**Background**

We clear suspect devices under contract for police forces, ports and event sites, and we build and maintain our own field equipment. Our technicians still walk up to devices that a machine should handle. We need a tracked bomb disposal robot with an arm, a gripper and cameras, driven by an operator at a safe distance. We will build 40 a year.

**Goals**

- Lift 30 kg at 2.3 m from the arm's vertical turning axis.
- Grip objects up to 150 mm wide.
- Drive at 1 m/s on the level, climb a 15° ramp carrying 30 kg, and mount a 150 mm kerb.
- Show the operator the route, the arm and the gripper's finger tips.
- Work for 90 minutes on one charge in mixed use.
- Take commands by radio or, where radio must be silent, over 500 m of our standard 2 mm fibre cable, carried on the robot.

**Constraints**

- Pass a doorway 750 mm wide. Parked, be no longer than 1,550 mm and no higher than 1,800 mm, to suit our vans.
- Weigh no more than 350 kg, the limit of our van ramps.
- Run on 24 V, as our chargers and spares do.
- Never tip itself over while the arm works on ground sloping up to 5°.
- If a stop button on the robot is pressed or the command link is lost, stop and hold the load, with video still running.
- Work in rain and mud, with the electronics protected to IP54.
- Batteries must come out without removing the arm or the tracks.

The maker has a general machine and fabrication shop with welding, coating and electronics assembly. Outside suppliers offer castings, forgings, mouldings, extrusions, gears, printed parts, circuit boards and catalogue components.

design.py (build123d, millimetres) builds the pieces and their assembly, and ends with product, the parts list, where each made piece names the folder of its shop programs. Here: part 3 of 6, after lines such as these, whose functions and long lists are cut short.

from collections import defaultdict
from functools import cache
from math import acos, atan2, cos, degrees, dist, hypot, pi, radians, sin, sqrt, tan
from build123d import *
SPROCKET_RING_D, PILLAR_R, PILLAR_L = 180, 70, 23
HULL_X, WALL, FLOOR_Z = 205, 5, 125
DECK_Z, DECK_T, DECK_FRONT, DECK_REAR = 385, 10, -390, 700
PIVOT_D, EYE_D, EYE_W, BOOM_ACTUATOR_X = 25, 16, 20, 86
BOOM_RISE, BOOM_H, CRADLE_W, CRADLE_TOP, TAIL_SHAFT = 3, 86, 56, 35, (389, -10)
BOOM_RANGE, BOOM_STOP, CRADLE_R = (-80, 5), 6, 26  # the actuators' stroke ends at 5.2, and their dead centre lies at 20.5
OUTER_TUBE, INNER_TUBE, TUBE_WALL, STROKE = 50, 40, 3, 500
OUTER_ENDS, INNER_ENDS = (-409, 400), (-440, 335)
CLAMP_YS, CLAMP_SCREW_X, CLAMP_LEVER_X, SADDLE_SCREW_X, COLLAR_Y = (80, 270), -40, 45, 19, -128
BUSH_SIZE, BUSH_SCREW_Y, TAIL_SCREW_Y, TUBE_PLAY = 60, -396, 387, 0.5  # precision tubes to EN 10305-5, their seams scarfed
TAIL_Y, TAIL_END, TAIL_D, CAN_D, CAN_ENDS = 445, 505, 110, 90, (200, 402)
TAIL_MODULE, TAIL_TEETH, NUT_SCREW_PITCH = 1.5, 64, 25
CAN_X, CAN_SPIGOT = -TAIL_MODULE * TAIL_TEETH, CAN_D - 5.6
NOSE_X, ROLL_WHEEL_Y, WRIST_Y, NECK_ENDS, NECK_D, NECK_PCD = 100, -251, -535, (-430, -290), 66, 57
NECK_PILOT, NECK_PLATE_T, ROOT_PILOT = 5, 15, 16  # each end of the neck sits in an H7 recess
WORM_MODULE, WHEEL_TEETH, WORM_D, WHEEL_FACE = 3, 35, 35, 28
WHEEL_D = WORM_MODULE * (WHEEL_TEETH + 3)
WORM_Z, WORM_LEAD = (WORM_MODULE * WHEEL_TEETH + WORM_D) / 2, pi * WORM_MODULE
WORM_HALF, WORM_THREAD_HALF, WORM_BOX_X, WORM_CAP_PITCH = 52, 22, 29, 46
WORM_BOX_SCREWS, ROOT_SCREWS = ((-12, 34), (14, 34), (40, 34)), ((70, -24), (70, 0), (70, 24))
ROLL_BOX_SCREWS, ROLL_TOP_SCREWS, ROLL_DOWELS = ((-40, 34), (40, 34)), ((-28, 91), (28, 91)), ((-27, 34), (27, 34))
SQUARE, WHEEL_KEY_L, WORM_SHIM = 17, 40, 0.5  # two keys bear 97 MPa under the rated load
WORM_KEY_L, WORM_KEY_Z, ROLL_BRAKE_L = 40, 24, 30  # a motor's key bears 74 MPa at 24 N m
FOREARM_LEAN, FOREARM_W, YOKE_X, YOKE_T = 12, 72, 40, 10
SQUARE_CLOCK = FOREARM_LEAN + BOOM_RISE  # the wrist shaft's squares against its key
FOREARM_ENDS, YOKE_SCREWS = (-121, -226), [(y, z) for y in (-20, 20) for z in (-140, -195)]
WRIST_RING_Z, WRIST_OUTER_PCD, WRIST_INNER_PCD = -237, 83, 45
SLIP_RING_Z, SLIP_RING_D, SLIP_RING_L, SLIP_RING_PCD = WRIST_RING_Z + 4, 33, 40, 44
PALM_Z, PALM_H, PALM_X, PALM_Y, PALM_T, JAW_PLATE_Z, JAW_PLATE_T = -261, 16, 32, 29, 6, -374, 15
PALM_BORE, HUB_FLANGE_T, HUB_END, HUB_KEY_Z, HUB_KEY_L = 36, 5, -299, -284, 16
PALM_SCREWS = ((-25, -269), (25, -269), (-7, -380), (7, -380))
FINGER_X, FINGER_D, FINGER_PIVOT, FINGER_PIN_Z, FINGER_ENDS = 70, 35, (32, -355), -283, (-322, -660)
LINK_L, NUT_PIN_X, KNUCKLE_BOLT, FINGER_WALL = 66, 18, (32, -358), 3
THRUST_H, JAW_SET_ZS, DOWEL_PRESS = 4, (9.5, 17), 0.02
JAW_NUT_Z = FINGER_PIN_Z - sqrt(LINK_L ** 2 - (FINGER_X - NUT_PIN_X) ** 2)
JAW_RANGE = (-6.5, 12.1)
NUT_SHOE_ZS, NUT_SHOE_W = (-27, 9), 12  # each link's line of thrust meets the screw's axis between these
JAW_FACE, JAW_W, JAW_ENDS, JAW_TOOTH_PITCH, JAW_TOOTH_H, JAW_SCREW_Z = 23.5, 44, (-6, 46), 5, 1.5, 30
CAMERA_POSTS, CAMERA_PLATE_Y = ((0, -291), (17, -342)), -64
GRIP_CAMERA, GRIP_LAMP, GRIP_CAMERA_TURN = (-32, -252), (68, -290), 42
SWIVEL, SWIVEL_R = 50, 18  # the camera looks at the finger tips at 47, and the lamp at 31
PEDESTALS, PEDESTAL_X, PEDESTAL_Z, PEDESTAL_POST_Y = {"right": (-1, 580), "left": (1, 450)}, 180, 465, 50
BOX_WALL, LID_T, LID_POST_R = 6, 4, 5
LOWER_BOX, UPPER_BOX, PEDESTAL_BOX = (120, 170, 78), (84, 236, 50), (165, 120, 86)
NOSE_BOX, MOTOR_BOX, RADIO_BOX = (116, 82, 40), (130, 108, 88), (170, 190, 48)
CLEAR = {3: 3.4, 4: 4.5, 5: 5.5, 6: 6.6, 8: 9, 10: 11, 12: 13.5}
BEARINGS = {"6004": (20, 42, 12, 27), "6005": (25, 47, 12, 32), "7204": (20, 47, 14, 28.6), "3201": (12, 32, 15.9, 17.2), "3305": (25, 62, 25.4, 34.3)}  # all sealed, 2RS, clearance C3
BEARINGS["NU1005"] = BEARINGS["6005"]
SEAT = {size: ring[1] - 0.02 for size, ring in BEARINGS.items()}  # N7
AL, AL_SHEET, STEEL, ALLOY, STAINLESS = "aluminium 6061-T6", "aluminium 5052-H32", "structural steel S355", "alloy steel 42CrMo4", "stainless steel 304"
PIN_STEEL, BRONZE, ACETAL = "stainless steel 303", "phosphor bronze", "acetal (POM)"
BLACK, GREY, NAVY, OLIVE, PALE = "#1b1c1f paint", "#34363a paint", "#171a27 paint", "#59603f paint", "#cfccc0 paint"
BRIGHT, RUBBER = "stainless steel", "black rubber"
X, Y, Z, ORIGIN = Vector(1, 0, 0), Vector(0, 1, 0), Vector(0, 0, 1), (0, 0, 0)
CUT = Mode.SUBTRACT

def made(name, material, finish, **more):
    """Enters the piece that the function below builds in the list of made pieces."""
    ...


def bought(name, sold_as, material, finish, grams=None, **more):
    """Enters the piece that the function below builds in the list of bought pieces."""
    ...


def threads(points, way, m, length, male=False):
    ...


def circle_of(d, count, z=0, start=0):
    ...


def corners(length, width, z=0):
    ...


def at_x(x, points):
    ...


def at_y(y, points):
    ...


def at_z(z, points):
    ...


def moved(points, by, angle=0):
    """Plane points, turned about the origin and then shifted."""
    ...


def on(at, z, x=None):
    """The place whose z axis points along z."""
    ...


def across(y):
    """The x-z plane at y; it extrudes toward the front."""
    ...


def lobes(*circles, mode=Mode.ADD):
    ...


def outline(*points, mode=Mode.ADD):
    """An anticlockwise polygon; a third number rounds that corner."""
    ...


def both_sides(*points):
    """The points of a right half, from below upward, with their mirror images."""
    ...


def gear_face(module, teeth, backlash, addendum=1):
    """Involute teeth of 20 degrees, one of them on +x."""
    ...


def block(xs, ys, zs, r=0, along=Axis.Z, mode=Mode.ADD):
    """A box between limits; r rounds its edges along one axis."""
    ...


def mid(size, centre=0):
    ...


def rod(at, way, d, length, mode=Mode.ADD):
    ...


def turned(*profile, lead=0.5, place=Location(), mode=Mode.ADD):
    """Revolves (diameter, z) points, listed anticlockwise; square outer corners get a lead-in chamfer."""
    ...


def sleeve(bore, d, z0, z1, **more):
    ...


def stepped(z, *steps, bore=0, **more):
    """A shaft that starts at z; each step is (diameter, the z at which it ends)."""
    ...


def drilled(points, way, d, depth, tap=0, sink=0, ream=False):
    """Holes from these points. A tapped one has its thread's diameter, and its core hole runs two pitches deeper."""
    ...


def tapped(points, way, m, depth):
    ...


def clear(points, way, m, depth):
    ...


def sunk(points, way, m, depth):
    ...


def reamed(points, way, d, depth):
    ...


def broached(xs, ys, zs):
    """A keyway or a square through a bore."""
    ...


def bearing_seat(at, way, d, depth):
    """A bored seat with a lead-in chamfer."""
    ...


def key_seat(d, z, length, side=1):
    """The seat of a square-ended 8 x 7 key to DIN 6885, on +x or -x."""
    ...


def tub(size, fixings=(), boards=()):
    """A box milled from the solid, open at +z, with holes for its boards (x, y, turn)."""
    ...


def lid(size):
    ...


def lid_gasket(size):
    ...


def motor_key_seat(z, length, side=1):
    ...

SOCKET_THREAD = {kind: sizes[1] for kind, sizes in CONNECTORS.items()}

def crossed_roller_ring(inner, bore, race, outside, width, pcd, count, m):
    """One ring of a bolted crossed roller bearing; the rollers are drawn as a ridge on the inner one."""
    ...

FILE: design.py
# Boom; its square tubes stand on a corner
def diamond(size, r, mode=Mode.ADD):
    c = (size / 2 - r) * sqrt(2)
    lobes((c, 0, r), (0, c, r), (-c, 0, r), (0, -c, r), mode=mode)


FLATS = [Vector(u, 0, v).normalized() for u in (-1, 1) for v in (-1, 1)]


@made("Cradle", "aluminium 7075-T6", BLACK)
def make_cradle():
    y, z = TAIL_SHAFT
    with BuildPart() as cradle:
        with BuildSketch(Plane.YZ):
            lobes((0, 0, CRADLE_R), (62, -26, -20), (y - 62, -26, -20), (y, z, 22), (y + 22, z + 8, 4), (y - 14, CRADLE_TOP - 4, 4), (-16, CRADLE_TOP - 10, 10), (-38, 8 - CRADLE_R, 8))
            Circle(16, mode=CUT)
        extrude(amount=CRADLE_W / 2, both=True)
        block(mid(40), (CLAMP_YS[0] + 32, CLAMP_YS[1] - 32), (-6, 26), 9, mode=CUT)
        reamed([(CRADLE_W / 2, y, z)], -X, PIVOT_D, CRADLE_W)
        tapped([(0, y, z - 22)], Z, 5, 11)
        clear([(s * SADDLE_SCREW_X, v, CRADLE_TOP) for s in (-1, 1) for v in CLAMP_YS], -Z, 8, CRADLE_TOP + 6)
    return cradle.part


@made("Clamp saddle", AL, BLACK)
def make_clamp_saddle():
    foot = CRADLE_TOP - BOOM_H
    with BuildPart() as saddle:
        with BuildSketch(Plane.XZ):
            outline((-28, foot), (28, foot), (54, -22, 4), (54, -1), (-47, -1), (-47, -22, 4))
            diamond(OUTER_TUBE, 6, CUT)
        extrude(amount=20, both=True)
        tapped([(s * SADDLE_SCREW_X, 0, foot) for s in (-1, 1)], Z, 8, 17)
        tapped([(CLAMP_SCREW_X, 0, -1)], -Z, 6, 13)
        tapped([(CLAMP_LEVER_X, 0, -1)], -Z, 8, 15)
    return saddle.part


@made("Clamp cap", AL, GREY)
def make_clamp_cap():
    with BuildPart() as cap:
        with BuildSketch(Plane.XZ):
            outline((-47, 1), (54, 1), (54, 27), (26, 27, 7), (14, 42, 12), (-14, 42, 12), (-30, 19, 7), (-47, 19))
            diamond(OUTER_TUBE, 6, CUT)
        extrude(amount=20, both=True)
        clear([(CLAMP_SCREW_X, 0, 19)], -Z, 6, 18)
        clear([(CLAMP_LEVER_X, 0, 27)], -Z, 8, 26)
    return cap.part


@bought("Clamping lever", "adjustable clamping lever M8x40, 92 long", "zinc", BLACK, 120, threads=threads([ORIGIN], -Z, 8, 40, True))
def make_clamping_lever():
    with BuildPart() as lever:
        stepped(-40, (8, 0), (14, 8), (19, 28), lead=1)
        with BuildSketch(Plane.XZ):
            lobes((4, 20, 6), (88, 46, 4.5))
        extrude(amount=5.5, both=True)
    return lever.part


@made("Boom collar", AL, GREY)
def make_boom_collar():
    with BuildPart() as collar:
        with BuildSketch(Plane.XZ):
            lobes((0, 0, 43), *((*p, 3) for p in moved([(60, -8), (60, 8)], (0, 0), 45)))
            diamond(OUTER_TUBE + TUBE_PLAY, 6.1, CUT)
        extrude(amount=22, both=True)
        tapped([FLATS[3] * 63], -FLATS[3], 8, 38)  # the lever's tip meets the tube 2 before its shoulder seats
    return collar.part

@made("Outer tube", STEEL, BLACK)
def make_outer_tube():
    with BuildPart() as tube:
        block(mid(OUTER_TUBE), OUTER_ENDS, mid(OUTER_TUBE), 6, Axis.Y)
        block(mid(OUTER_TUBE - 2 * TUBE_WALL), OUTER_ENDS, mid(OUTER_TUBE - 2 * TUBE_WALL), 6 - TUBE_WALL, Axis.Y, CUT)
        for way in (X, Z, -X, -Z):
            tapped([way * OUTER_TUBE / 2 + Y * BUSH_SCREW_Y], -way, 3, TUBE_WALL)
        for way in (X, Z):
            clear([way * OUTER_TUBE / 2 + Y * TAIL_SCREW_Y], -way, 5, TUBE_WALL)
    return tube.part


@made("Inner tube", STEEL, GREY)
def make_inner_tube():
    with BuildPart() as tube:
        block(mid(INNER_TUBE), INNER_ENDS, mid(INNER_TUBE), 6, Axis.Y)
        block(mid(INNER_TUBE - 2 * TUBE_WALL), INNER_ENDS, mid(INNER_TUBE - 2 * TUBE_WALL), 6 - TUBE_WALL, Axis.Y, CUT)
    return tube.part


@bought("Tube plug", "ribbed square tube plug 40 x 40", "LDPE", "black plastic", 9)
def make_tube_plug():
    with BuildPart() as plug:
        block(mid(INNER_TUBE), (-4, 0), mid(INNER_TUBE), 6, Axis.Y)
        block(mid(INNER_TUBE - 2 * TUBE_WALL), (0, 14), mid(INNER_TUBE - 2 * TUBE_WALL), 3, Axis.Y)
    return plug.part


@made("Nose bush", ACETAL, "black plastic")
def make_nose_bush():
    with BuildPart() as bush:
        block(mid(BUSH_SIZE), (-14, 25), mid(BUSH_SIZE), 11, Axis.Y)
        block(mid(OUTER_TUBE + TUBE_PLAY), (0, 25), mid(OUTER_TUBE + TUBE_PLAY), 6.1, Axis.Y, CUT)
        block(mid(INNER_TUBE + TUBE_PLAY), (-14, 0), mid(INNER_TUBE + TUBE_PLAY), 6.1, Axis.Y, CUT)
        for way in (X, Z, -X, -Z):
            clear([way * BUSH_SIZE / 2 + Y * (BUSH_SCREW_Y - OUTER_ENDS[0])], -way, 3, 5)
    return bush.part


NUT_SCREWS, TUBE_END = corners(NUT_SCREW_PITCH, NUT_SCREW_PITCH), 38


@made("Tube end", STEEL, GREY)
def make_tube_end():
    with BuildPart() as end:
        block(mid(TUBE_END), (0, 8), mid(TUBE_END), 5, Axis.Y)
        rod(ORIGIN, Y, 18, 8, CUT)
        tapped(at_y(8, NUT_SCREWS), -Y, 4, 8)
    return end.part


@made("Tube guide", ACETAL, "white plastic")
def make_tube_guide():
    size = OUTER_TUBE - 2 * TUBE_WALL - TUBE_PLAY
    with BuildPart() as guide:
        block(mid(size), (-6, 15), mid(size), 4, Axis.Y)
        block(mid(TUBE_END + 0.2), (-6, 0), mid(TUBE_END + 0.2), 5, Axis.Y, CUT)  # the skirt carries the side load past the screws
        rod(ORIGIN, Y, 17, 15, CUT)
        clear(at_y(15, NUT_SCREWS), -Y, 4, 15)
    return guide.part


BALL_SCREW_UNIT = "ball screw 16x5, 640 long, one end machined to 12 with a flat, both tapped, square flanged nut"
TAIL_GEAR_Y, TAIL_SEAT_Y, SCREW_TIP = TAIL_Y + 14, TAIL_Y - BEARINGS["3201"][2], (0, INNER_ENDS[1] - STROKE, 0)


@bought("Ball nut", BALL_SCREW_UNIT, "steel", "steel", 170)
def make_ball_nut():
    with BuildPart() as nut:
        block(mid(36), (0, 8), mid(36), 4, Axis.Y)
        rod(ORIGIN, Y, 27, 36)
        rod(ORIGIN, Y, 16.1, 36, CUT)
        clear(at_y(0, NUT_SCREWS), Y, 4, 8)
    return nut.part


@bought("Ball screw", BALL_SCREW_UNIT, "steel", "steel", 900, threads=threads([(0, TAIL_GEAR_Y + 15.6, 0)], -Y, 6, 14) + threads([SCREW_TIP], Y, 8, 16))
def make_ball_screw():
    with BuildPart() as screw:
        stepped(SCREW_TIP[1], (16, TAIL_SEAT_Y), (12, TAIL_GEAR_Y + 15.6), lead=0, place=on(ORIGIN, Y))
        block((5, 7), (TAIL_Y + 1, TAIL_END), mid(12), mode=CUT)
        rod((0, TAIL_GEAR_Y + 15.6, 0), -Y, 6, 14, CUT)
        rod(SCREW_TIP, Y, 8, 16, CUT)
    return screw.part


@bought("Tail washer", "hardened washer DIN 6340, 6.4 x 17 x 3", "hardened steel", "blackened steel")
def make_tail_washer():  # it takes the ball screw's pull
    with BuildPart() as washer:
        sleeve(6.4, 17, 0, 3, lead=0)
    return washer.part


TAIL_BLOCK_SCREWS, CAN_PILLARS, TAIL_MOTOR_SCREWS = circle_of(56, 4), circle_of(78, 4, start=45), circle_of(44, 4)
TAIL_COVER_XS = (-12, CAN_X + 12)


@made("Tail nut", STEEL, "zinc steel")
def make_tail_nut():  # it draws the tube into one corner of the tail block
    near = OUTER_TUBE / 2 - TUBE_WALL
    with BuildPart() as nut:
        block((TUBE_PLAY - near, near), mid(12), (TUBE_PLAY - near, near), 4, Axis.Y)
        rod(-Y * 6, Y, 29, 12, CUT)
        for way in (X, Z):
            tapped([way * near], -way, 5, 8)
    return nut.part


@made("Tail block", AL, BLACK)
def make_tail_block():
    pocket = (-OUTER_TUBE / 2 - TUBE_PLAY, OUTER_TUBE / 2)
    with BuildPart() as housing:
        block(mid(66), (OUTER_ENDS[1] - 25, TAIL_Y), mid(66), 17, Axis.Y)
        block(pocket, (0, OUTER_ENDS[1]), pocket, 6.05, Axis.Y, CUT)
        bearing_seat((0, TAIL_Y, 0), -Y, SEAT["3201"], TAIL_Y - TAIL_SEAT_Y)
        drilled([(0, TAIL_SEAT_Y, 0)], -Y, 23, TAIL_SEAT_Y - OUTER_ENDS[1])
        tapped(at_y(TAIL_Y, moved(TAIL_BLOCK_SCREWS, (0, 0), 45)), -Y, 5, 12)
        for way in (X, Z, -X, -Z):
            clear([way * 33 + Y * TAIL_SCREW_Y], -way, 5, 8)
    return housing.part


def tail_oval(inset=0):
    lobes((0, 0, TAIL_D / 2 - inset), (CAN_X, 0, TAIL_D / 2 - inset))


@made("Tail plate", AL, BLACK)
def make_tail_plate():
    with BuildPart() as plate:
        with BuildSketch(across(10)):
            tail_oval(3.2)
        extrude(amount=10)
        for x, d in ((0, 23), (CAN_X, 23)):
            rod((x, 0, 0), Y, d, 10, CUT)
        sunk(at_y(10, TAIL_BLOCK_SCREWS + moved(CAN_PILLARS, (CAN_X, 0))), -Y, 5, 10)
        for s in (-1, 1):
            tapped([(x, 5, s * (TAIL_D / 2 - 3.2)) for x in TAIL_COVER_XS], Z * -s, 4, 9)
    return plate.part


@made("Tail cover", AL, BLACK)
def make_tail_cover():
    depth = TAIL_END - TAIL_Y
    with BuildPart() as cover:
        with BuildSketch(across(depth)):
            tail_oval()
        extrude(amount=depth)
        with BuildSketch(across(depth - 4)):
            tail_oval(3.1)
        extrude(amount=depth, mode=CUT)
        for s in (-1, 1):
            clear([(x, 5, s * TAIL_D / 2) for x in TAIL_COVER_XS], Z * -s, 4, 3.1)
    return cover.part


@made("Tail gear", "steel C45", "blackened steel")
def make_tail_gear(teeth=True):
    with BuildPart() as gear:
        with BuildSketch():
            add(gear_face(TAIL_MODULE, TAIL_TEETH, 0.08)) if teeth else Circle(TAIL_MODULE * (TAIL_TEETH + 2) / 2)
        extrude(amount=8)
        stepped(-14, (17, 0), (26, 16), lead=0.3)
        reamed([(0, 0, 16)], -Z, 12.02, 30)
        tapped([(13, 0, 12)], -X, 5, 8)
    return gear.part


MOUNT_ENDS = (CAN_ENDS[1] - 12, TAIL_Y - PILLAR_L)
CAN_SCREW_WAYS = [Vector(cos(radians(a)), sin(radians(a)), 0) for a in (30, 150, 210, 330)]


@made("Motor mount", AL, "aluminium")
def make_motor_mount():
    length = MOUNT_ENDS[1] - CAN_ENDS[1]
    with BuildPart() as mount:
        stepped(-12, (CAN_SPIGOT, 0), (CAN_D + 4, length), bore=25)
        tapped(at_z(length, CAN_PILLARS), -Z, 5, 14)
        clear(at_z(length, TAIL_MOTOR_SCREWS), -Z, 5, length + 12)
        for way in CAN_SCREW_WAYS:
            tapped([way * CAN_SPIGOT / 2 - Z * 6], -way, 4, 9)
    return mount.part


@made("Motor can", AL, BLACK)
def make_motor_can():
    length = CAN_ENDS[1] - CAN_ENDS[0]
    with BuildPart() as can:
        sleeve(CAN_D - 5, CAN_D, -length, 0, lead=0)
        for way in CAN_SCREW_WAYS:
            clear([way * CAN_D / 2 - Z * z for z in (6, length - 6)], -way, 4, 3)
    return can.part


@made("Can end", AL, BLACK)
def make_can_end():
    with BuildPart() as end:
        stepped(0, (CAN_SPIGOT, 12))
        tapped([ORIGIN], Z, 16, 12)
        for way in CAN_SCREW_WAYS:
            tapped([way * CAN_SPIGOT / 2 + Z * 6], -way, 4, 9)
    return end.part


TAIL_UNIT = "planetary gear motor 70 mm, 24 V 120 W, one stage 7:1, 430 rpm, 2.3 N m, with brake and absolute multi-turn RS-485 encoder"


@bought("Telescope motor", TAIL_UNIT, "steel", BLACK, 1700, threads=threads(TAIL_MOTOR_SCREWS, -Z, 5, 10))
def make_telescope_motor():
    with BuildPart() as motor:
        stepped(-160, (50, -135), (70, 0), (24.95, 3))
        stepped(-30, (20.1, -5), (12.1, 3), lead=0, mode=CUT)
        drilled(TAIL_MOTOR_SCREWS, -Z, 5, 10)
    return motor.part


def motor_shaft(d, length, flat):
    """The output of a gear motor, with a flat on +x."""
    with BuildPart() as shaft:
        stepped(-29.9, (20, -5.1), (d, length), lead=0)
        block((d / 2 - 1, d), mid(d), (length - flat, length), mode=CUT)
    return shaft.part


@bought("Telescope motor shaft", TAIL_UNIT, "steel", "steel", 130)
def make_telescope_motor_shaft():
    return motor_shaft(12, TAIL_GEAR_Y + 16 - MOUNT_ENDS[0], 25)


# Nose
NECK_SCREWS, FLANGE_SCREWS = circle_of(NECK_PCD, 6), corners(28, 28)
# Dowels carry the roll's peak of 330 N m without friction: 150 MPa of shear in the neck's four, and 160 in the flange's two
NECK_DOWELS, FLANGE_DOWELS = circle_of(NECK_PCD, 2, start=30) + circle_of(NECK_PCD, 2, start=-30), circle_of(42, 2, start=90)


def neck_seat(way, recess):
    """The recess for the roll neck in a plate's face at y = 0, with its screws and dowels."""
    if recess:
        bearing_seat(ORIGIN, way, NECK_D, NECK_PILOT)
    sunk(at_y(way.Y * NECK_PLATE_T, NECK_SCREWS), -way, 5, NECK_PLATE_T)
    reamed(at_y(way.Y * NECK_PLATE_T, NECK_DOWELS), -way, 5 - DOWEL_PRESS, NECK_PLATE_T)


@made("Nose bracket", STEEL, BLACK)
def make_nose_bracket(recess=True):
    with BuildPart() as bracket:
        with BuildSketch(across(0)):
            lobes((0, 0, 39), (-50, 44, -20), (-NOSE_X, 0, 35), (-50, -58, -24))
            Circle(20.5, mode=CUT)
            with Locations((-NOSE_X, 0)):
                diamond(INNER_TUBE + 0.4, 6, CUT)
        extrude(amount=NECK_PLATE_T)
        neck_seat(-Y, recess)
    return bracket.part


@made("Roll neck", AL, BLACK)
def make_roll_neck():
    length, seat = NECK_ENDS[1] - NECK_ENDS[0], SEAT["6005"]
    with BuildPart() as neck:
        turned((seat, 0), (NECK_D - 0.03, 0), (NECK_D - 0.03, length), (seat, length), (seat, length - 12), (40, length - 12), (40, 12), (seat, 12))  # a 6005 and an NU1005 bearing
        for z, way in ((0, Z), (length, -Z)):
            tapped(at_z(z, NECK_SCREWS), way, 5, 17)
            reamed(at_z(z, NECK_DOWELS), way, 5.02, 15)
    return neck.part


@made("Roll spacer", PIN_STEEL, BRIGHT)
def make_roll_spacer():  # the end screw clamps through it, and not through the balls
    with BuildPart() as spacer:
        sleeve(PIVOT_D + 1, 31.5, NECK_ENDS[0] + 12, NECK_ENDS[1] - 12)
    return spacer.part


ROOT_ENDS = (58, 82)


@made("Roll shaft", ALLOY, "zinc steel")
def make_roll_shaft():
    front, end = WRIST_Y + ROOT_ENDS[1], ROLL_WHEEL_Y + 20.6
    with BuildPart() as shaft:
        stepped(front - 4, (ROOT_PILOT - 0.02, front), (56, front + 12), (30, NECK_ENDS[0]), (25.01, NECK_ENDS[0] + 12), (24.99, end))
        for side in (1, -1):
            key_seat(PIVOT_D, ROLL_WHEEL_Y, WHEEL_KEY_L, side)
        tapped(at_z(front, FLANGE_SCREWS), Z, 8, 12)
        reamed(at_z(front, FLANGE_DOWELS), Z, 8 - DOWEL_PRESS, 12)
        tapped([(0, 0, end)], -Z, 8, 16)
    return shaft.part


@made("Roll plate", AL, BLACK)
def make_roll_plate(recess=True):
    with BuildPart() as plate:
        with BuildSketch(across(NECK_PLATE_T)):
            outline((-60, -60, 58), (60, -60, 58), (60, 24), (52, 24), (52, 43, 3), (38, 101, 8), (-38, 101, 8), (-52, 43, 3), (-60, 24, 5))
            Circle(20.5, mode=CUT)
        extrude(amount=NECK_PLATE_T)
        neck_seat(Y, recess)
        sunk(at_y(0, ROLL_BOX_SCREWS + ROLL_TOP_SCREWS), Y, 6, NECK_PLATE_T)
        reamed(at_y(0, ROLL_DOWELS), Y, 8 - DOWEL_PRESS, NECK_PLATE_T)
    return plate.part


NOSE_BOX_AT, NOSE_BOX_FIXINGS = (72, ROLL_WHEEL_Y + 12, 24 - NOSE_BOX[1] / 2), ((-28, 0), (4, 0))


@made("Roll cover", AL, BLACK)
def make_roll_cover():
    with BuildPart() as cover:
        with BuildSketch(across(WORM_BOX_X + 6)):
            outline((-62, -62, 60), (NOSE_BOX_AT[0], -62, 20), (NOSE_BOX_AT[0], 24), (-62, 24))
        extrude(amount=2 * WORM_BOX_X + 6)
        with BuildSketch(across(WORM_BOX_X + 6)):
            outline((-62, 20), (NOSE_BOX_AT[0], 20), (NOSE_BOX_AT[0], 24), (48, 24, 6), (48, 43), (-WORM_HALF, 43), (-62, 24))
        extrude(amount=6)
        with BuildSketch(across(WORM_BOX_X)):
            room = WHEEL_D / 2 + 1
            lobes((0, 0, room), (room, 30, 0), (-room, 30, 0))
        extrude(amount=2 * WORM_BOX_X, mode=CUT)
        sunk(at_y(WORM_BOX_X + 6, ROLL_BOX_SCREWS), -Y, 6, 6)
        tapped(at_x(NOSE_BOX_AT[0], moved(NOSE_BOX_FIXINGS, (NOSE_BOX_AT[1] - ROLL_WHEEL_Y, NOSE_BOX_AT[2]))), -X, 5, 11.5)
    return cover.part


# Worm sets, alike at the roll and at the wrist: the wheel turns about x, and the worm lies along y above it
WORM_CAP_SCREWS = corners(WORM_CAP_PITCH, WORM_CAP_PITCH)
THROAT_R = WORM_D / 2 - WORM_MODULE


@made("Worm housing", AL, "#b8b6ac paint")
def make_worm_housing():
    with BuildPart() as housing:
        block(mid(2 * WORM_BOX_X), mid(2 * WORM_HALF), (25, WORM_Z + WORM_BOX_X))
        rod((0, -WORM_HALF, WORM_Z), Y, 42, 2 * WORM_HALF, CUT)
        block(mid(32), mid(2 * WORM_HALF), (0, 43), mode=CUT)
        block(mid(32), mid(79), (0, 58), 4.5, mode=CUT)
        tapped(at_x(WORM_BOX_X, ROLL_TOP_SCREWS), -X, 6, 13)
        reamed(at_x(WORM_BOX_X, ROLL_DOWELS), -X, 8.02, 13)
        for s in (-1, 1):
            bearing_seat((0, s * WORM_HALF, WORM_Z), Y * -s, SEAT["7204"], 15)  # two 7204 bearings, face to face
            tapped(at_x(s * WORM_BOX_X, WORM_BOX_SCREWS + ROLL_BOX_SCREWS[:1]), X * -s, 6, 13)
            tapped(at_y(s * WORM_HALF, moved(WORM_CAP_SCREWS, (0, WORM_Z))), Y * -s, 4, 12)
    return housing.part


WORM_SEAT, WORM_SHOULDERS = 20.01, (14 + WORM_SHIM - WORM_HALF, WORM_HALF - 14)
# The flanks touch along lines, and run in open-gear grease: by DIN 3996, 390 MPa under the rated load and 475 at the drive's peak, of the 520 that the bronze bears.
WORM_UNIT = (f"matched worm gear set, module {WORM_MODULE}, {WHEEL_TEETH}:1, centres {WORM_Z:g}: case-hardened and ground worm, bored 12 with a keyway, "
             "and radially hobbed wheel of CuSn12Ni, bored 25 with two keyways")


@bought("Worm", WORM_UNIT, "case-hardened steel 16MnCr5", "ground steel")
def make_worm():
    root, tip, slope = WORM_D / 2 - 1.25 * WORM_MODULE, WORM_D / 2 + WORM_MODULE, tan(radians(20))
    gap = lambda r: WORM_LEAD / 4 + 0.05 + (r - WORM_D / 2) * slope
    with BuildPart() as worm:
        stepped(-WORM_HALF, (WORM_SEAT, WORM_SHOULDERS[0]), (27, -WORM_THREAD_HALF), (2 * tip, WORM_THREAD_HALF), (27, WORM_SHOULDERS[1]), (WORM_SEAT, WORM_HALF), bore=12.02)
        groove = Face(Wire.make_polygon([(r, 0, s * gap(r)) for r, s in ((root, -1), (tip + 0.5, -1), (tip + 0.5, 1), (root, 1))]))
        one_turn = Solid.sweep(groove, Edge.make_helix(WORM_LEAD, WORM_LEAD, WORM_D / 2), is_frenet=True)
        for i in range(-3, 3):
            add(one_turn.moved(Pos(0, 0, i * WORM_LEAD)), mode=CUT)
        broached((0, 7.8), mid(4), mid(2 * WORM_HALF))
    return worm.part


@bought("Worm shim", "shim ring DIN 988 37 x 47 x 0.5, its thickness chosen to leave no end play", "steel", "steel")
def make_worm_shim():
    with BuildPart() as shim:
        sleeve(37, 46.8, 0, WORM_SHIM, lead=0)
    return shim.part


def hobbed_gap(z):
    """The gap on +y that the worm's thread rolls out of its wheel, at z from the middle of the face."""
    pitch_r, slope, twist, tip = WORM_MODULE * WHEEL_TEETH / 2, tan(radians(20)), WORM_LEAD / (2 * pi), WORM_D / 2 + 1.2 * WORM_MODULE
    foot, flanks = WORM_Z - sqrt(tip ** 2 - z ** 2), []
    for side in (-1, 1):
        flank = []
        for i in range(7):
            radius = foot + (WHEEL_D / 2 + 0.5 - foot) * (i / 6) ** 1.5
            reach, turns = acos(foot / radius), []
            for a in (reach * k / 40 for k in range(-40, 41)):
                depth = WORM_Z - radius * cos(a)
                thread = side * (WORM_LEAD / 4 + 0.05 - (hypot(depth, z) - WORM_D / 2) * slope) - twist * atan2(z, depth)
                turns.append(a - (radius * sin(a) - thread) / pitch_r)
            turn = max(turns) if side > 0 else min(turns)
            flank.append(Vector(radius * sin(turn), radius * cos(turn), z))
        flanks.append(flank)
    left, right = flanks
    return Wire([Edge.make_spline(left[::-1], parameters=list(range(7))), Edge.make_line(left[0], right[0]),
                 Edge.make_spline(right, parameters=list(range(7))), Edge.make_line(right[-1], left[-1])])


@bought("Worm wheel", WORM_UNIT, BRONZE, "bronze")
def make_worm_wheel():
    gap = Solid.make_loft([hobbed_gap((WHEEL_FACE + 1) * k / 6) for k in range(-3, 4)])
    with BuildPart() as wheel:
        rod(-Z * WHEEL_FACE / 2, Z, WHEEL_D, WHEEL_FACE)
        Torus(WORM_Z, THROAT_R, mode=CUT)
        add([gap.moved(Rot(0, 0, 360 * (i + 0.5) / WHEEL_TEETH)) for i in range(WHEEL_TEETH)], mode=CUT)
        stepped(-21, (42, 21))
        reamed([(0, 0, 21)], -Z, PIVOT_D, 42)
        broached((-15.8, 15.8), mid(8), (-21, 21))
    return wheel.part


@made("Wheel spacer", PIN_STEEL, BRIGHT)
def make_wheel_spacer():
    with BuildPart() as spacer:
        sleeve(PIVOT_D + 0.05, 38, 0, 6)
    return spacer.part


@made("Worm cap", AL, "#b8b6ac paint")
def make_worm_cap():
    with BuildPart() as cap:
        block(mid(2 * WORM_BOX_X), mid(2 * WORM_BOX_X), (0, 6), 5)
        rod(ORIGIN, Z, 38, 1.5, CUT)
        clear(WORM_CAP_SCREWS, Z, 4, 6)
    return cap.part


def worm_shaft(back, wall=0):
    """The keyed shaft of a unit that sits on a worm housing, with a wall between them."""
    with BuildPart() as shaft:
        stepped(0.1 - back, (20, -5.1), (12, wall + 2 * WORM_KEY_Z - 2), lead=0)
        motor_key_seat(wall + WORM_KEY_Z, WORM_KEY_L)
    return shaft.part


ROLL_BRAKE_UNIT = "sealed flat spring brake 24 V 5 N m, 80 mm, with absolute multi-turn RS-485 encoder, keyed shaft 12"


@bought("Roll brake", ROLL_BRAKE_UNIT, "steel", GREY, 780)
def make_roll_brake():  # the rated load turns the worm back with under 2 N m
    with BuildPart() as brake:
        stepped(-ROLL_BRAKE_L - 22, (38, -ROLL_BRAKE_L), (80, 0), lead=1.5)
        stepped(-25, (20.1, -5), (12.1, -1.5), (38, 0), lead=0, mode=CUT)
        clear(WORM_CAP_SCREWS, -Z, 4, ROLL_BRAKE_L)
    return brake.part


@bought("Roll brake shaft", ROLL_BRAKE_UNIT, "steel", "steel", 90)
def make_roll_brake_shaft():
    return worm_shaft(25)


WRIST_UNIT = "planetary gear motor 70 mm, 24 V 120 W, 80:1, 37 rpm, 24 N m, with spring brake and absolute multi-turn RS-485 encoder, keyed shaft 12"
ROLL_UNIT = "flat gear motor 68 mm, 24 V 120 W, strain wave gearbox 100:1, 30 rpm, 24 N m, keyed shaft 12"


@bought("Wrist motor", WRIST_UNIT, "aluminium", "#d8d2bc paint", 1750)
def make_wrist_motor():
    with BuildPart() as motor:
        block(mid(2 * WORM_BOX_X), mid(2 * WORM_BOX_X), (-6, 0), 5)
        stepped(-178, (70, -73), (54, -6), lead=2)
        stepped(-30, (20.1, -5), (12.1, -1.5), (38, 0), lead=0, mode=CUT)
        clear(WORM_CAP_SCREWS, -Z, 4, 6)
    return motor.part


@bought("Wrist motor shaft", WRIST_UNIT, "steel", "steel", 90)
def make_wrist_motor_shaft():
    return worm_shaft(30)


ROLL_MOTOR_SCREWS, ROLL_MOTOR_AT = ((-28, 34), (28, -34)), (-12, -9)


@bought("Roll motor", ROLL_UNIT, "aluminium", BLACK, 1050)
def make_roll_motor():
    with BuildPart() as motor:
        stepped(-80, (68, 0), lead=1)  # gearbox 36, motor 44; brake and encoder sit on the worm's other end
        with BuildSketch():
            lobes(*((*p, 4.8) for p in ROLL_MOTOR_SCREWS))
        extrude(amount=-5)
        stepped(-30, (20.1, -5), (12.1, 0), lead=0, mode=CUT)
        clear(at_z(0, ROLL_MOTOR_SCREWS), -Z, 4, 5)
    return motor.part


@bought("Roll motor shaft", ROLL_UNIT, "steel", "steel", 90)
def make_roll_motor_shaft():
    return worm_shaft(30, BOX_WALL)


ROLL_MOTOR_HOLES = moved([(u, -v) for u, v in ROLL_MOTOR_SCREWS], ROLL_MOTOR_AT)
MOTOR_BOX_SOCKET = ((MOTOR_BOX[0] / 2, 24, 40), X)
NOSE_BOX_SOCKETS = {"nose inlet": ((NOSE_BOX[0] / 2, -16, 25), X, -Y, "hybrid"), "roll outlet": ((NOSE_BOX[0] / 2, 18, 25), X, Z, ""),
                    "wrist outlet": ((-28, -NOSE_BOX[1] / 2, 27), -Y, -X, ""), "forearm outlet": ((28, -NOSE_BOX[1] / 2, 26), -Y, Z, "signal")}


@made("Roll motor box", AL, BLACK)
def make_roll_motor_box():
    with BuildPart() as box:
        tub(MOTOR_BOX)
        rod((*ROLL_MOTOR_AT, 0), Z, 38, BOX_WALL, CUT)
        sunk(at_z(BOX_WALL, moved(WORM_CAP_SCREWS, ROLL_MOTOR_AT)), -Z, 4, BOX_WALL)
        tapped(at_z(0, ROLL_MOTOR_HOLES), Z, 4, BOX_WALL)
        tapped([MOTOR_BOX_SOCKET[0]], -X, 16, BOX_WALL)
    return box.part


@made("Roll motor gasket", "rubber EPDM", RUBBER)
def make_roll_motor_gasket():
    return lid_gasket(MOTOR_BOX)


@made("Roll motor lid", AL_SHEET, GREY)
def make_roll_motor_lid():
    with BuildPart() as cover:
        lid(MOTOR_BOX)
    return cover.part


@made("Nose box", AL, BLACK)
def make_nose_box():
    with BuildPart() as box:
        tub(NOSE_BOX, NOSE_BOX_FIXINGS, [(0, 0, 0)])
        for at, way, _, kind in NOSE_BOX_SOCKETS.values():
            tapped([at], -way, SOCKET_THREAD[kind], BOX_WALL + LID_POST_R)
    return box.part


@made("Nose gasket", "rubber EPDM", RUBBER)
def make_nose_gasket():
    return lid_gasket(NOSE_BOX)


@made("Nose lid", AL_SHEET, "#3a3f4e paint")
def make_nose_lid():
    with BuildPart() as cover:
        lid(NOSE_BOX)
    return cover.part


# Wrist
@made("Wrist root", "aluminium 7075-T6", BLACK)
def make_wrist_root():
    with BuildPart() as root:
        block(mid(2 * WORM_BOX_X), ROOT_ENDS, mid(64))
        sunk(at_y(ROOT_ENDS[0], FLANGE_SCREWS), Y, 8, 24)
        reamed([(0, ROOT_ENDS[0], 0)], Y, ROOT_PILOT, 24)
        reamed(at_y(ROOT_ENDS[0], FLANGE_DOWELS), Y, 8.02, 24)
        for s in (-1, 1):
            tapped(at_x(s * WORM_BOX_X, ROOT_SCREWS), X * -s, 6, 12)
    return root.part


def wrist_cheek(side):
    with BuildPart() as cheek:
        with BuildSketch(Plane.YZ):
            lobes((0, 0, 27), (ROOT_ENDS[1] - 4, -30, 4), (ROOT_ENDS[1] - 4, 30, 4), (48, 40, 4), (-18, 38, 6))
            Circle(16, mode=CUT)
        extrude(amount=10 * side)
        sunk(at_x(10 * side, WORM_BOX_SCREWS + ROOT_SCREWS), X * -side, 6, 10)
    return cheek.part


@made("Left wrist cheek", "aluminium 7075-T6", BLACK)
def make_left_wrist_cheek():
    return wrist_cheek(1)


@made("Right wrist cheek", "aluminium 7075-T6", BLACK)
def make_right_wrist_cheek():
    return wrist_cheek(-1)


@made("Wrist shaft", ALLOY, "zinc steel")
def make_wrist_shaft(flats=True):
    end = YOKE_X + YOKE_T - 0.4
    with BuildPart() as shaft:
        stepped(-end, (22, -YOKE_X), (PIVOT_D - 0.03, YOKE_X), (22, end))
        for s in (-1, 1):
            key_seat(PIVOT_D, 0, WHEEL_KEY_L, s)
            tapped([(0, 0, s * end)], Z * -s, 8, 16)
            if flats:
                with BuildSketch(Plane.XY.offset(s * YOKE_X)):
                    Circle(PIVOT_D)
                    Rectangle(SQUARE - 0.04, SQUARE - 0.04, rotation=SQUARE_CLOCK, mode=CUT)
                extrude(amount=s * YOKE_T, mode=CUT)
    return shaft.part


@made("Yoke plate", STEEL, BLACK)
def make_yoke_plate():
    with BuildPart() as plate:
        with BuildSketch(Plane.YZ):
            lobes((0, 0, 26), (-26, -206, 4), (26, -206, 4))
        extrude(amount=YOKE_T)
        drilled([(YOKE_T, 0, 0)], -X, SQUARE, YOKE_T)
        broached((0, YOKE_T), mid(SQUARE), mid(SQUARE))
        clear(at_x(YOKE_T, YOKE_SCREWS), -X, 6, YOKE_T)
    return plate.part


TOOL_BOX_YS, TOOL_BOX_ZS, TOOL_BOX_T, TOOL_STRAP_T = (14, 94), (46, 84), 24, 3


@bought("Tool terminal box", "sealed accessory switch box 24 V, RS-485, four keyed relay circuits of 2 A, each on a pair of spring terminals", "aluminium", BLACK, 190)
def make_tool_terminal_box():
    with BuildPart() as box:
        block((0, TOOL_BOX_T), TOOL_BOX_YS, TOOL_BOX_ZS, 3, Axis.X)
        block((0, TOOL_STRAP_T), (ROLL_TOP_SCREWS[0][0] - 8, WORM_HALF), (TOOL_BOX_ZS[1] - 4, WORM_Z + WORM_BOX_X), 3, Axis.X)
        for i in range(8):
            stepped(0, (6.5, 10), lead=1, place=on((TOOL_BOX_T - 1, sum(TOOL_BOX_YS) / 2 + 9 * (i - 3.5), TOOL_BOX_ZS[0] + 10), X))
        clear(at_x(TOOL_STRAP_T, ROLL_TOP_SCREWS), -X, 6, TOOL_STRAP_T)
    return box.part


FOREARM_SCREWS, GRIP_MOTOR_SCREWS = corners(54, 54), circle_of(48, 4, start=45)
FOREARM_SOCKET = (0, -FOREARM_W / 2, -136)


@made("Forearm", AL, BLACK)
def make_forearm():
    top, foot = FOREARM_ENDS
    with BuildPart() as forearm:
        block(mid(2 * YOKE_X), mid(FOREARM_W), FOREARM_ENDS, 3)
        rod((0, 0, foot), Z, 63, top - foot, CUT)
        for s in (-1, 1):
            tapped(at_x(s * YOKE_X, YOKE_SCREWS), X * -s, 6, 11.6)
        tapped(at_z(foot, FOREARM_SCREWS), Z, 6, 14)
        tapped(at_z(top, FOREARM_SCREWS), -Z, 4, 8)
        tapped([FOREARM_SOCKET], Y, SOCKET_THREAD["signal"], 7)
    return forearm.part


@made("Forearm lid", AL_SHEET, BLACK)
def make_forearm_lid():
    with BuildPart() as cover:
        block(mid(2 * YOKE_X - 0.6), mid(FOREARM_W), (0, LID_T), 3)
        sunk(at_z(LID_T, FOREARM_SCREWS), -Z, 4, LID_T)
    return cover.part


WRIST_OUTER_SCREWS, WRIST_INNER_SCREWS = circle_of(WRIST_OUTER_PCD, 8, start=22.5), circle_of(WRIST_INNER_PCD, 8, start=22.5)


@made("Forearm flange", AL, BLACK)
def make_forearm_flange():
    t, seat = FOREARM_ENDS[1] - WRIST_RING_Z, SLIP_RING_Z - WRIST_RING_Z
    with BuildPart() as flange:
        turned((22, t - 2), (30, t - 2), (30, seat), (62, seat), (62, 1), (72, 1), (72, 0), (95, 0), (95, t), (22, t), lead=0.3)
        tapped(WRIST_OUTER_SCREWS, Z, 4, t)
        tapped(circle_of(SLIP_RING_PCD, 2, seat), Z, 3, t - seat)
        sunk(at_z(seat, GRIP_MOTOR_SCREWS), Z, 4, t - seat)
        drilled(FOREARM_SCREWS, Z, CLEAR[6], t, sink=2.24 * 6 + 2)
        drilled([(0, -47.5, seat + 3.3)], Y, 4.5, 37)  # for the slip ring's lead
    return flange.part


GRIP_ROLL_UNIT = "flat gear motor 62 mm, 24 V 40 W, strain wave gearbox size 17, 120:1, 10 rpm, 30 N m, with brake and absolute RS-485 encoder, long keyed shaft 12"


@bought("Gripper roll motor", GRIP_ROLL_UNIT, "steel", BLACK, 820, threads=threads(GRIP_MOTOR_SCREWS, -Z, 4, 11))
def make_gripper_roll_motor():
    with BuildPart() as motor:
        stepped(-102, (36, -74), (62, 0), (21.95, 2))  # brake and encoder 28, motor 38, gearbox 36
        stepped(-30, (20.1, -5), (12.1, 2), lead=0, mode=CUT)
        drilled(GRIP_MOTOR_SCREWS, -Z, 4, 11)
    return motor.part


@bought("Gripper roll motor shaft", GRIP_ROLL_UNIT, "steel", "steel", 90)
def make_gripper_roll_motor_shaft():
    with BuildPart() as shaft:
        stepped(-29.9, (20, -5.1), (12, FOREARM_ENDS[1] - HUB_KEY_Z + HUB_KEY_L / 2 + 0.5), lead=0)
        for side in (1, -1):
            motor_key_seat(FOREARM_ENDS[1] - HUB_KEY_Z, HUB_KEY_L, side)
    return shaft.part


WRIST_RING_UNIT = "bolted crossed roller bearing 35 x 95 x 15, static 22.3 kN"
SLIP_RING_UNIT = f"through-bore slip ring, flanged, bore 12, {SLIP_RING_D} x {SLIP_RING_L}, 12 ways, 24 V 5 A"


@bought("Wrist outer ring", WRIST_RING_UNIT, "bearing steel", "blackened steel", 370)
def make_wrist_outer_ring():
    return crossed_roller_ring(False, 35, 66, 95, 15, WRIST_OUTER_PCD, 8, 4)


@bought("Wrist inner ring", WRIST_RING_UNIT, "bearing steel", "blackened steel", 250, threads=threads(circle_of(WRIST_INNER_PCD, 8), Z, 4, 15))
def make_wrist_inner_ring():
    return crossed_roller_ring(True, 35, 66, 95, 15, WRIST_INNER_PCD, 8, 4)


@bought("Slip ring stator", SLIP_RING_UNIT, "aluminium", BLACK, 50)
def make_slip_ring_stator():  # it hangs through the wrist bearing's bore, and carries no load
    with BuildPart() as stator:
        with BuildSketch():
            SlotCenterToCenter(SLIP_RING_PCD, 9)
        extrude(amount=-1.5)
        rod(ORIGIN, -Z, SLIP_RING_D, SLIP_RING_L - 5.2)
        stepped(-SLIP_RING_L, (16.2, 8 - SLIP_RING_L), (22.1, -3), (16.2, 0), lead=0, mode=CUT)
        clear(circle_of(SLIP_RING_PCD, 2), -Z, 3, 1.5)
    return stator.part


ROTOR_SCREW = (0, 10, 2.5 - SLIP_RING_L)


@bought("Slip ring rotor", SLIP_RING_UNIT, "aluminium", "aluminium", 25, threads=threads([ROTOR_SCREW], -Y, 3, 4))
def make_slip_ring_rotor():
    with BuildPart() as rotor:
        stepped(-SLIP_RING_L, (20, 5 - SLIP_RING_L), (16, 8.1 - SLIP_RING_L), (22, -3.1), (16, 0), bore=12.05, lead=0)
        drilled([ROTOR_SCREW], -Y, 3, 5)
    return rotor.part

# Gripper
@made("Wrist collar", ALLOY, "zinc steel")
def make_wrist_collar():  # it centres the palm on the bearing, round the slip ring
    height = WRIST_RING_Z - 15 - PALM_Z
    with BuildPart() as collar:
        stepped(-3, (PALM_BORE - 0.05, 0), (56, height), (34.97, height + 3), bore=SLIP_RING_D + 0.4, lead=0.3)
        clear(WRIST_INNER_SCREWS, Z, 4, height)
    return collar.part


@made("Gripper hub", ALLOY, "zinc steel")
def make_gripper_hub():
    end = HUB_END - PALM_Z + PALM_H
    with BuildPart() as hub:
        stepped(end, (26, -HUB_FLANGE_T), (56, 0), (PALM_BORE - 0.05, 2))
        reamed([(0, 0, 2)], -Z, 12.02, 2 - end)
        broached((-7.8, 7.8), mid(4), (end, 2))
        clear(WRIST_INNER_SCREWS, -Z, 4, HUB_FLANGE_T)
    return hub.part


@bought("Jaw bush", "flanged sintered bronze bush ISO 2795, 8 x 12 x 8", "sintered bronze", "bronze", 5)
def make_jaw_bush():
    with BuildPart() as bush:
        stepped(-2, (16, 0), (12.05, 6), bore=8, lead=0.3)
    return bush.part


@made("Palm block", AL, BLACK)
def make_palm_block():
    with BuildPart() as palm:
        block(mid(2 * PALM_X), mid(2 * PALM_Y), (-PALM_H, 0))
        rod(ORIGIN, -Z, PALM_BORE, PALM_H, CUT)
        clear(at_z(-PALM_H, WRIST_INNER_SCREWS), Z, 4, PALM_H)
        for s in (-1, 1):
            drilled([(s * PALM_X, 0, SLIP_RING_Z + ROTOR_SCREW[2] - PALM_Z)], X * -s, 8, 15)  # for the slip ring's leads
            tapped([(x, s * PALM_Y, z - PALM_Z) for x, z in PALM_SCREWS[:2]], Y * -s, 5, 12)
    return palm.part


NUT_SLOT = [JAW_NUT_Z + z + travel + room for z, travel, room in zip(NUT_SHOE_ZS, JAW_RANGE, (-3.6, 3.6))]


@made("Palm plate", STAINLESS, BLACK)
def make_palm_plate(stock=0):
    x, z = FINGER_PIVOT
    with BuildPart() as plate:
        with BuildSketch(across(PALM_T)):
            lobes(*both_sides((14, JAW_PLATE_Z - 9, 5), (x, z, 11), (29, PALM_Z - 4, 4)))
            with Locations((0, sum(NUT_SLOT) / 2)):  # the jaw nut's guide
                RectangleRounded(NUT_SHOE_W + 0.08 - 2 * stock, NUT_SLOT[1] - NUT_SLOT[0] - 2 * stock, 3.2 - stock, mode=CUT)
        extrude(amount=PALM_T)
        clear(at_y(PALM_T, PALM_SCREWS), -Y, 5, PALM_T)
        reamed([(s * x, PALM_T, z) for s in (-1, 1)], -Y, 10 - DOWEL_PRESS, PALM_T)
        tapped(at_y(PALM_T, [(-u, v) for u, v in CAMERA_POSTS]), -Y, 6, PALM_T)
    return plate.part


JAW_MOTOR_SCREWS = corners(28, 22)


@made("Jaw motor plate", AL, BLACK)
def make_jaw_motor_plate():
    with BuildPart() as plate:
        block(mid(38), mid(2 * PALM_Y), (-JAW_PLATE_T, 0))
        drilled([ORIGIN], -Z, 9, JAW_PLATE_T)
        tapped(JAW_MOTOR_SCREWS, -Z, 4, JAW_PLATE_T)
        for s in (-1, 1):
            tapped([(x, s * PALM_Y, z - JAW_PLATE_Z) for x, z in PALM_SCREWS[2:]], Y * -s, 5, 11.5)
    return plate.part


JAW_UNIT = "worm gear motor 24 V 40 W, gearbox 290:1, 27 rpm, 7 N m, self-locking, with absolute multi-turn RS-485 encoder, shaft 8"


@bought("Jaw motor", JAW_UNIT, "zinc", BLACK, 430)
def make_jaw_motor():
    with BuildPart() as motor:
        block(mid(40), (-38, 20), (-32, 0), 4)
        stepped(38, (31, 88), lead=1.5, place=on((0, 0, -16), -Y))
        stepped(-30, (20.1, -5), (8.1, 0), lead=0, mode=CUT)
        clear(JAW_MOTOR_SCREWS, -Z, 4, 32)
    return motor.part


@bought("Jaw motor shaft", JAW_UNIT, "steel", "steel", 30)
def make_jaw_motor_shaft():
    return motor_shaft(8, JAW_PLATE_T + 20, 16)


JAW_HUB_TOP = JAW_NUT_Z - 9 + JAW_RANGE[0] - JAW_PLATE_Z
JAW_THREAD = (JAW_HUB_TOP + 4, HUB_END - 2.2 - JAW_PLATE_Z)


@made("Jaw screw", PIN_STEEL, BRIGHT, threads=threads([(0, 0, JAW_THREAD[0])], Z, 12, JAW_THREAD[1] - JAW_THREAD[0], True))
def make_jaw_screw():
    with BuildPart() as screw:
        stepped(THRUST_H, (20, JAW_HUB_TOP), (9.5, JAW_THREAD[0]), (12, JAW_THREAD[1]), (7.95, JAW_THREAD[1] + 7), lead=0)
        reamed([(0, 0, THRUST_H)], Z, 8.02, 20)
        tapped([(10, 0, z) for z in JAW_SET_ZS], -X, 5, 7)
    return screw.part


THRUST_UNIT = "needle thrust bearing AXK 0821 with two AS washers, 8 x 21 x 4, static 9.4 kN"


@bought("Thrust cage", THRUST_UNIT, "bearing steel", "steel", 5)
def make_thrust_cage():
    with BuildPart() as cage:
        sleeve(8.1, 21, 0, THRUST_H - 1, lead=0)
    return cage.part


@bought("Thrust washer", THRUST_UNIT, "bearing steel", "steel", 2)
def make_thrust_washer():
    with BuildPart() as washer:
        sleeve(8.1, 21, THRUST_H - 1, THRUST_H, lead=0)
    return washer.part


@made("Jaw nut", BRONZE, "bronze", threads=threads([(0, 0, 9)], -Z, 12, 18))
def make_jaw_nut():  # its shoes run in the palm plates, and take the 2.1 kN with which one loaded finger pushes it aside: 20 MPa at most
    half, reach = NUT_SHOE_W / 2, PALM_Y + PALM_T - 0.3
    with BuildPart() as nut:
        with BuildSketch():
            outline(*both_sides((half, -reach), (half, -12, 4), (25, -12, 2), (25, 12, 2), (half, 12, 4), (half, reach)))
        extrude(amount=9, both=True)
        for s in (-1, 1):
            block(mid(NUT_SHOE_W), (s * 20, s * reach), NUT_SHOE_ZS)
            block((s * 8.5, s * 30), mid(6.4), mid(18), 3.1, mode=CUT)
            reamed([(s * NUT_PIN_X, 12, 0)], -Y, 6 - DOWEL_PRESS, 24)
        tapped([(0, 0, 9)], -Z, 12, 18)
    return nut.part


@made("Jaw link", STEEL, "zinc steel")
def make_jaw_link():
    with BuildPart() as link:
        with BuildSketch(Plane.XZ):
            lobes((0, 0, 6.5), (LINK_L, 0, 6.5))
        extrude(amount=3, both=True)
        reamed([(0, 3, 0), (LINK_L, 3, 0)], -Y, 6.1, 6)
    return link.part


def dowel(d, length):
    with BuildPart() as pin:
        stepped(0, (d, length))
    return pin.part


@bought("Housing dowel", "hardened dowel pin 8 m6 x 20, ISO 8734", "hardened stainless steel 420", BRIGHT)
def make_housing_dowel():
    return dowel(8, 20)


@bought("Neck dowel", "hardened dowel pin 5 m6 x 24, ISO 8734", "hardened stainless steel 420", BRIGHT)
def make_neck_dowel():
    return dowel(5, 24)


@bought("Nut pin", "hardened dowel pin 6 m6 x 24, ISO 8734", "hardened stainless steel 420", BRIGHT)
def make_nut_pin():
    return dowel(6, 24)


@bought("Finger pin", "hardened dowel pin 6 m6 x 32, ISO 8734", "hardened stainless steel 420", BRIGHT)
def make_finger_pin():
    return dowel(6, 32)


@bought("Knuckle pin", "hardened dowel pin 10 m6 x 70, ISO 8734", "hardened stainless steel 420", BRIGHT)
def make_knuckle_pin():
    return dowel(10, 70)


@made("Knuckle", AL, BLACK)
def make_knuckle():
    x, z = FINGER_PIVOT[0] - FINGER_X, FINGER_PIVOT[1] - KNUCKLE_BOLT[1]
    with BuildPart() as knuckle:
        block((-24, -1), mid(90), mid(46))
        block((x - 10, -24), mid(2 * PALM_Y - 0.3), mid(20, z))
        rod(-Z * 23, Z, FINGER_D, 46, CUT)
        reamed([(x, PALM_Y - 0.15, z)], -Y, 10.1, 2 * PALM_Y - 0.3)
        tapped([(-1, s * KNUCKLE_BOLT[0], 0) for s in (-1, 1)], -X, 10, 16)
    return knuckle.part


@made("Knuckle cap", AL, "#2e2823 paint")
def make_knuckle_cap():
    with BuildPart() as cap:
        block((1, 22), mid(90), mid(46), 3)
        rod(-Z * 23, Z, FINGER_D, 46, CUT)
        clear([(22, s * KNUCKLE_BOLT[0], 0) for s in (-1, 1)], -X, 10, 21)
    return cap.part


@made("Finger", STAINLESS, BRIGHT)
def make_finger():
    with BuildPart() as finger:
        sleeve(FINGER_D - 2 * FINGER_WALL, FINGER_D, FINGER_ENDS[1] - FINGER_ENDS[0], 0, lead=0)
        tapped([(FINGER_D / 2, 0, FINGER_ENDS[1] - FINGER_ENDS[0] + JAW_SCREW_Z)], -X, 5, FINGER_WALL + 0.5)
    return finger.part


@made("Finger head", AL, "aluminium")
def make_finger_head(flats=True):
    pin, spigot = FINGER_PIN_Z - FINGER_ENDS[0], FINGER_D - 2 * FINGER_WALL - 0.2
    with BuildPart() as head:
        turned((0, -50), (spigot, -50), (spigot, 0), (FINGER_D, 0), (FINGER_D, pin + 13), (26, pin + 17), (16, pin + 19), (0, pin + 19))
        if flats:
            block(mid(40), mid(6.4), (3, pin + 11), 3.1, Axis.X, CUT)
        reamed([(0, FINGER_D / 2, pin)], -Y, 6 - DOWEL_PRESS, FINGER_D)
    return head.part


@made("Finger pad", "aluminium 7075-T6", "dark grey anodised aluminium")
def make_finger_pad(teeth=True):  # a hard-anodised jaw
    with BuildPart() as pad:
        block(mid(2 * JAW_FACE), mid(JAW_W), JAW_ENDS, 4)
        rod(ORIGIN, Z, FINGER_D + 0.2, JAW_ENDS[1], CUT)
        for z in range(JAW_ENDS[0] + 2, JAW_ENDS[1] - 2, JAW_TOOTH_PITCH) if teeth else ():
            block((-JAW_FACE, JAW_TOOTH_H - JAW_FACE), mid(JAW_W), (z, z + 3.4), mode=CUT)
        sunk([(JAW_FACE, 0, JAW_SCREW_Z)], -X, 5, 7)
    return pad.part


@made("Camera post", AL, BLACK)
def make_camera_post():
    with BuildPart() as post:
        sleeve(CLEAR[6], 18, 0, -CAMERA_PLATE_Y - PALM_Y - PALM_T)
    return post.part


CAMERA_SCREWS = ((0, 0), (0, -SWIVEL_R))  # the pivot, and the clamp in its slot


@made("Camera plate", AL_SHEET, BLACK)
def make_camera_plate():
    with BuildPart() as plate:
        with BuildSketch(across(0)):
            lobes((*CAMERA_POSTS[1], 16), (*GRIP_LAMP, 28), (*GRIP_CAMERA, 38))
            for at in (GRIP_CAMERA, GRIP_LAMP):
                SlotArc(Edge.make_circle(SWIVEL_R, Plane((*at, 0)), 270 - GRIP_CAMERA_TURN, 270 - GRIP_CAMERA_TURN + SWIVEL), 5.2, mode=CUT)
        extrude(amount=WALL)
        sunk(at_y(-WALL, CAMERA_POSTS), Y, 6, WALL)
        drilled(at_y(0, (GRIP_CAMERA, GRIP_LAMP)), -Y, 5.2, WALL)
    return plate.part


@bought("Thumb screw", "knurled thumb screw DIN 653 M5x12", STAINLESS, BRIGHT, 11, threads=threads([ORIGIN], -Z, 5, 12, True))
def make_thumb_screw():
    with BuildPart() as screw:
        stepped(-12, (5, 0), (20, 4))
    return screw.part


def camera_case(width, length, height, hood):
    """A sealed case that stands on z = 0 and looks along -y."""
    block(mid(width), mid(length), (0, height), 5, Axis.Y)
    block(mid(width + 4), mid(length / 3), (0, height + 2), 3, Axis.Y)
    if hood:
        with BuildSketch(Plane.YZ) as side:
            outline((-length / 2, 5), (-length / 2, height), (-length / 2 - hood, height), (-length / 2 - hood / 3, 5))
        extrude(side.sketch, width / 2, both=True)
        block(mid(width - 4), (-length, -length / 2), (0, height - 2), mode=CUT)
    sleeve(0.55 * height, 0.72 * height, 0, 5, place=on((0, -length / 2, height / 2), -Y))
    stepped(0, (22, 14), (15, 26), place=on((0, length / 2, height / 2), Y))
    drilled(at_z(0, CAMERA_SCREWS), Z, 5, 10)


CAMERA_THREADS = threads(at_z(0, CAMERA_SCREWS), Z, 5, 10)


@bought("Gripper camera", "sealed colour camera 12 V 3 W with hood", "aluminium", "#2c3038 paint", 420, threads=CAMERA_THREADS)
def make_gripper_camera():
    with BuildPart() as camera:
        camera_case(66, 84, 56, 30)
    return camera.part


@bought("Gripper lamp", "sealed LED work lamp 24 V 15 W", "aluminium", "#3a3733 paint", 330, threads=CAMERA_THREADS)
def make_gripper_lamp():
    with BuildPart() as lamp:
        camera_case(68, 84, 46, 0)
    return lamp.part


# Rear deck
PEDESTAL_SOCKETS = [((s * PEDESTAL_BOX[0] / 2, 8, 46), X * s) for s in (-1, 1)]
PAN_SCREWS, SKIRT_SCREW_ZS = ((0, -58), (0, 58)), (14, 66)


@made("Pedestal post", AL, BLACK)
def make_pedestal_post():
    height = PEDESTAL_Z - DECK_Z
    with BuildPart() as post:
        block((-35, 25), mid(25), (0, height))
        tapped([(-14, 0, 0)], Z, 8, 18)
        tapped([(-14, 0, height)], -Z, 8, 18)
        tapped([(25, 0, z) for z in SKIRT_SCREW_ZS], -X, 6, 14)
    return post.part


@made("Pedestal skirt", AL_SHEET, BLACK)
def make_pedestal_skirt():
    with BuildPart() as skirt:
        block((25, 25 + WALL), mid(2 * PEDESTAL_POST_Y + 36), (0.5, PEDESTAL_Z - DECK_Z - 0.5))
        sunk([(25 + WALL, s * PEDESTAL_POST_Y, z) for s in (-1, 1) for z in SKIRT_SCREW_ZS], -X, 6, WALL)
    return skirt.part


@made("Pedestal box", AL, BLACK)
def make_pedestal_box():
    half = PEDESTAL_BOX[1] / 2
    with BuildPart() as box:
        tub(PEDESTAL_BOX, boards=[(0, 0, 0)])
        clear([(s * PEDESTAL_POST_Y, -half, 31) for s in (-1, 1)], Y, 8, BOX_WALL)
        tapped([(y, half, 45) for _, y in PAN_SCREWS], -Y, 6, BOX_WALL + 0.5)
        for at, way in PEDESTAL_SOCKETS:
            tapped([at], -way, SOCKET_THREAD["signal"], BOX_WALL + LID_POST_R)
    return box.part


@made("Pedestal gasket", "rubber EPDM", RUBBER)
def make_pedestal_gasket():
    return lid_gasket(PEDESTAL_BOX)


@made("Pedestal lid", AL_SHEET, BLACK)
def make_pedestal_lid():
    with BuildPart() as cover:
        lid(PEDESTAL_BOX)
    return cover.part


HEAD_UNIT = "pan and tilt servo actuator, two self-locking worm gear motors 24 V 15 W, 3 and 5 N m, with potentiometers"


@bought("Pan base", HEAD_UNIT, "aluminium", BLACK, 250)
def make_pan_base():
    with BuildPart() as base:
        block(mid(56), mid(134), (0, 4), 12)
        stepped(4, (66, 10), (30, 16.1), (40, 22), lead=0)
        sunk(at_z(4, PAN_SCREWS), -Z, 6, 4)
    return base.part
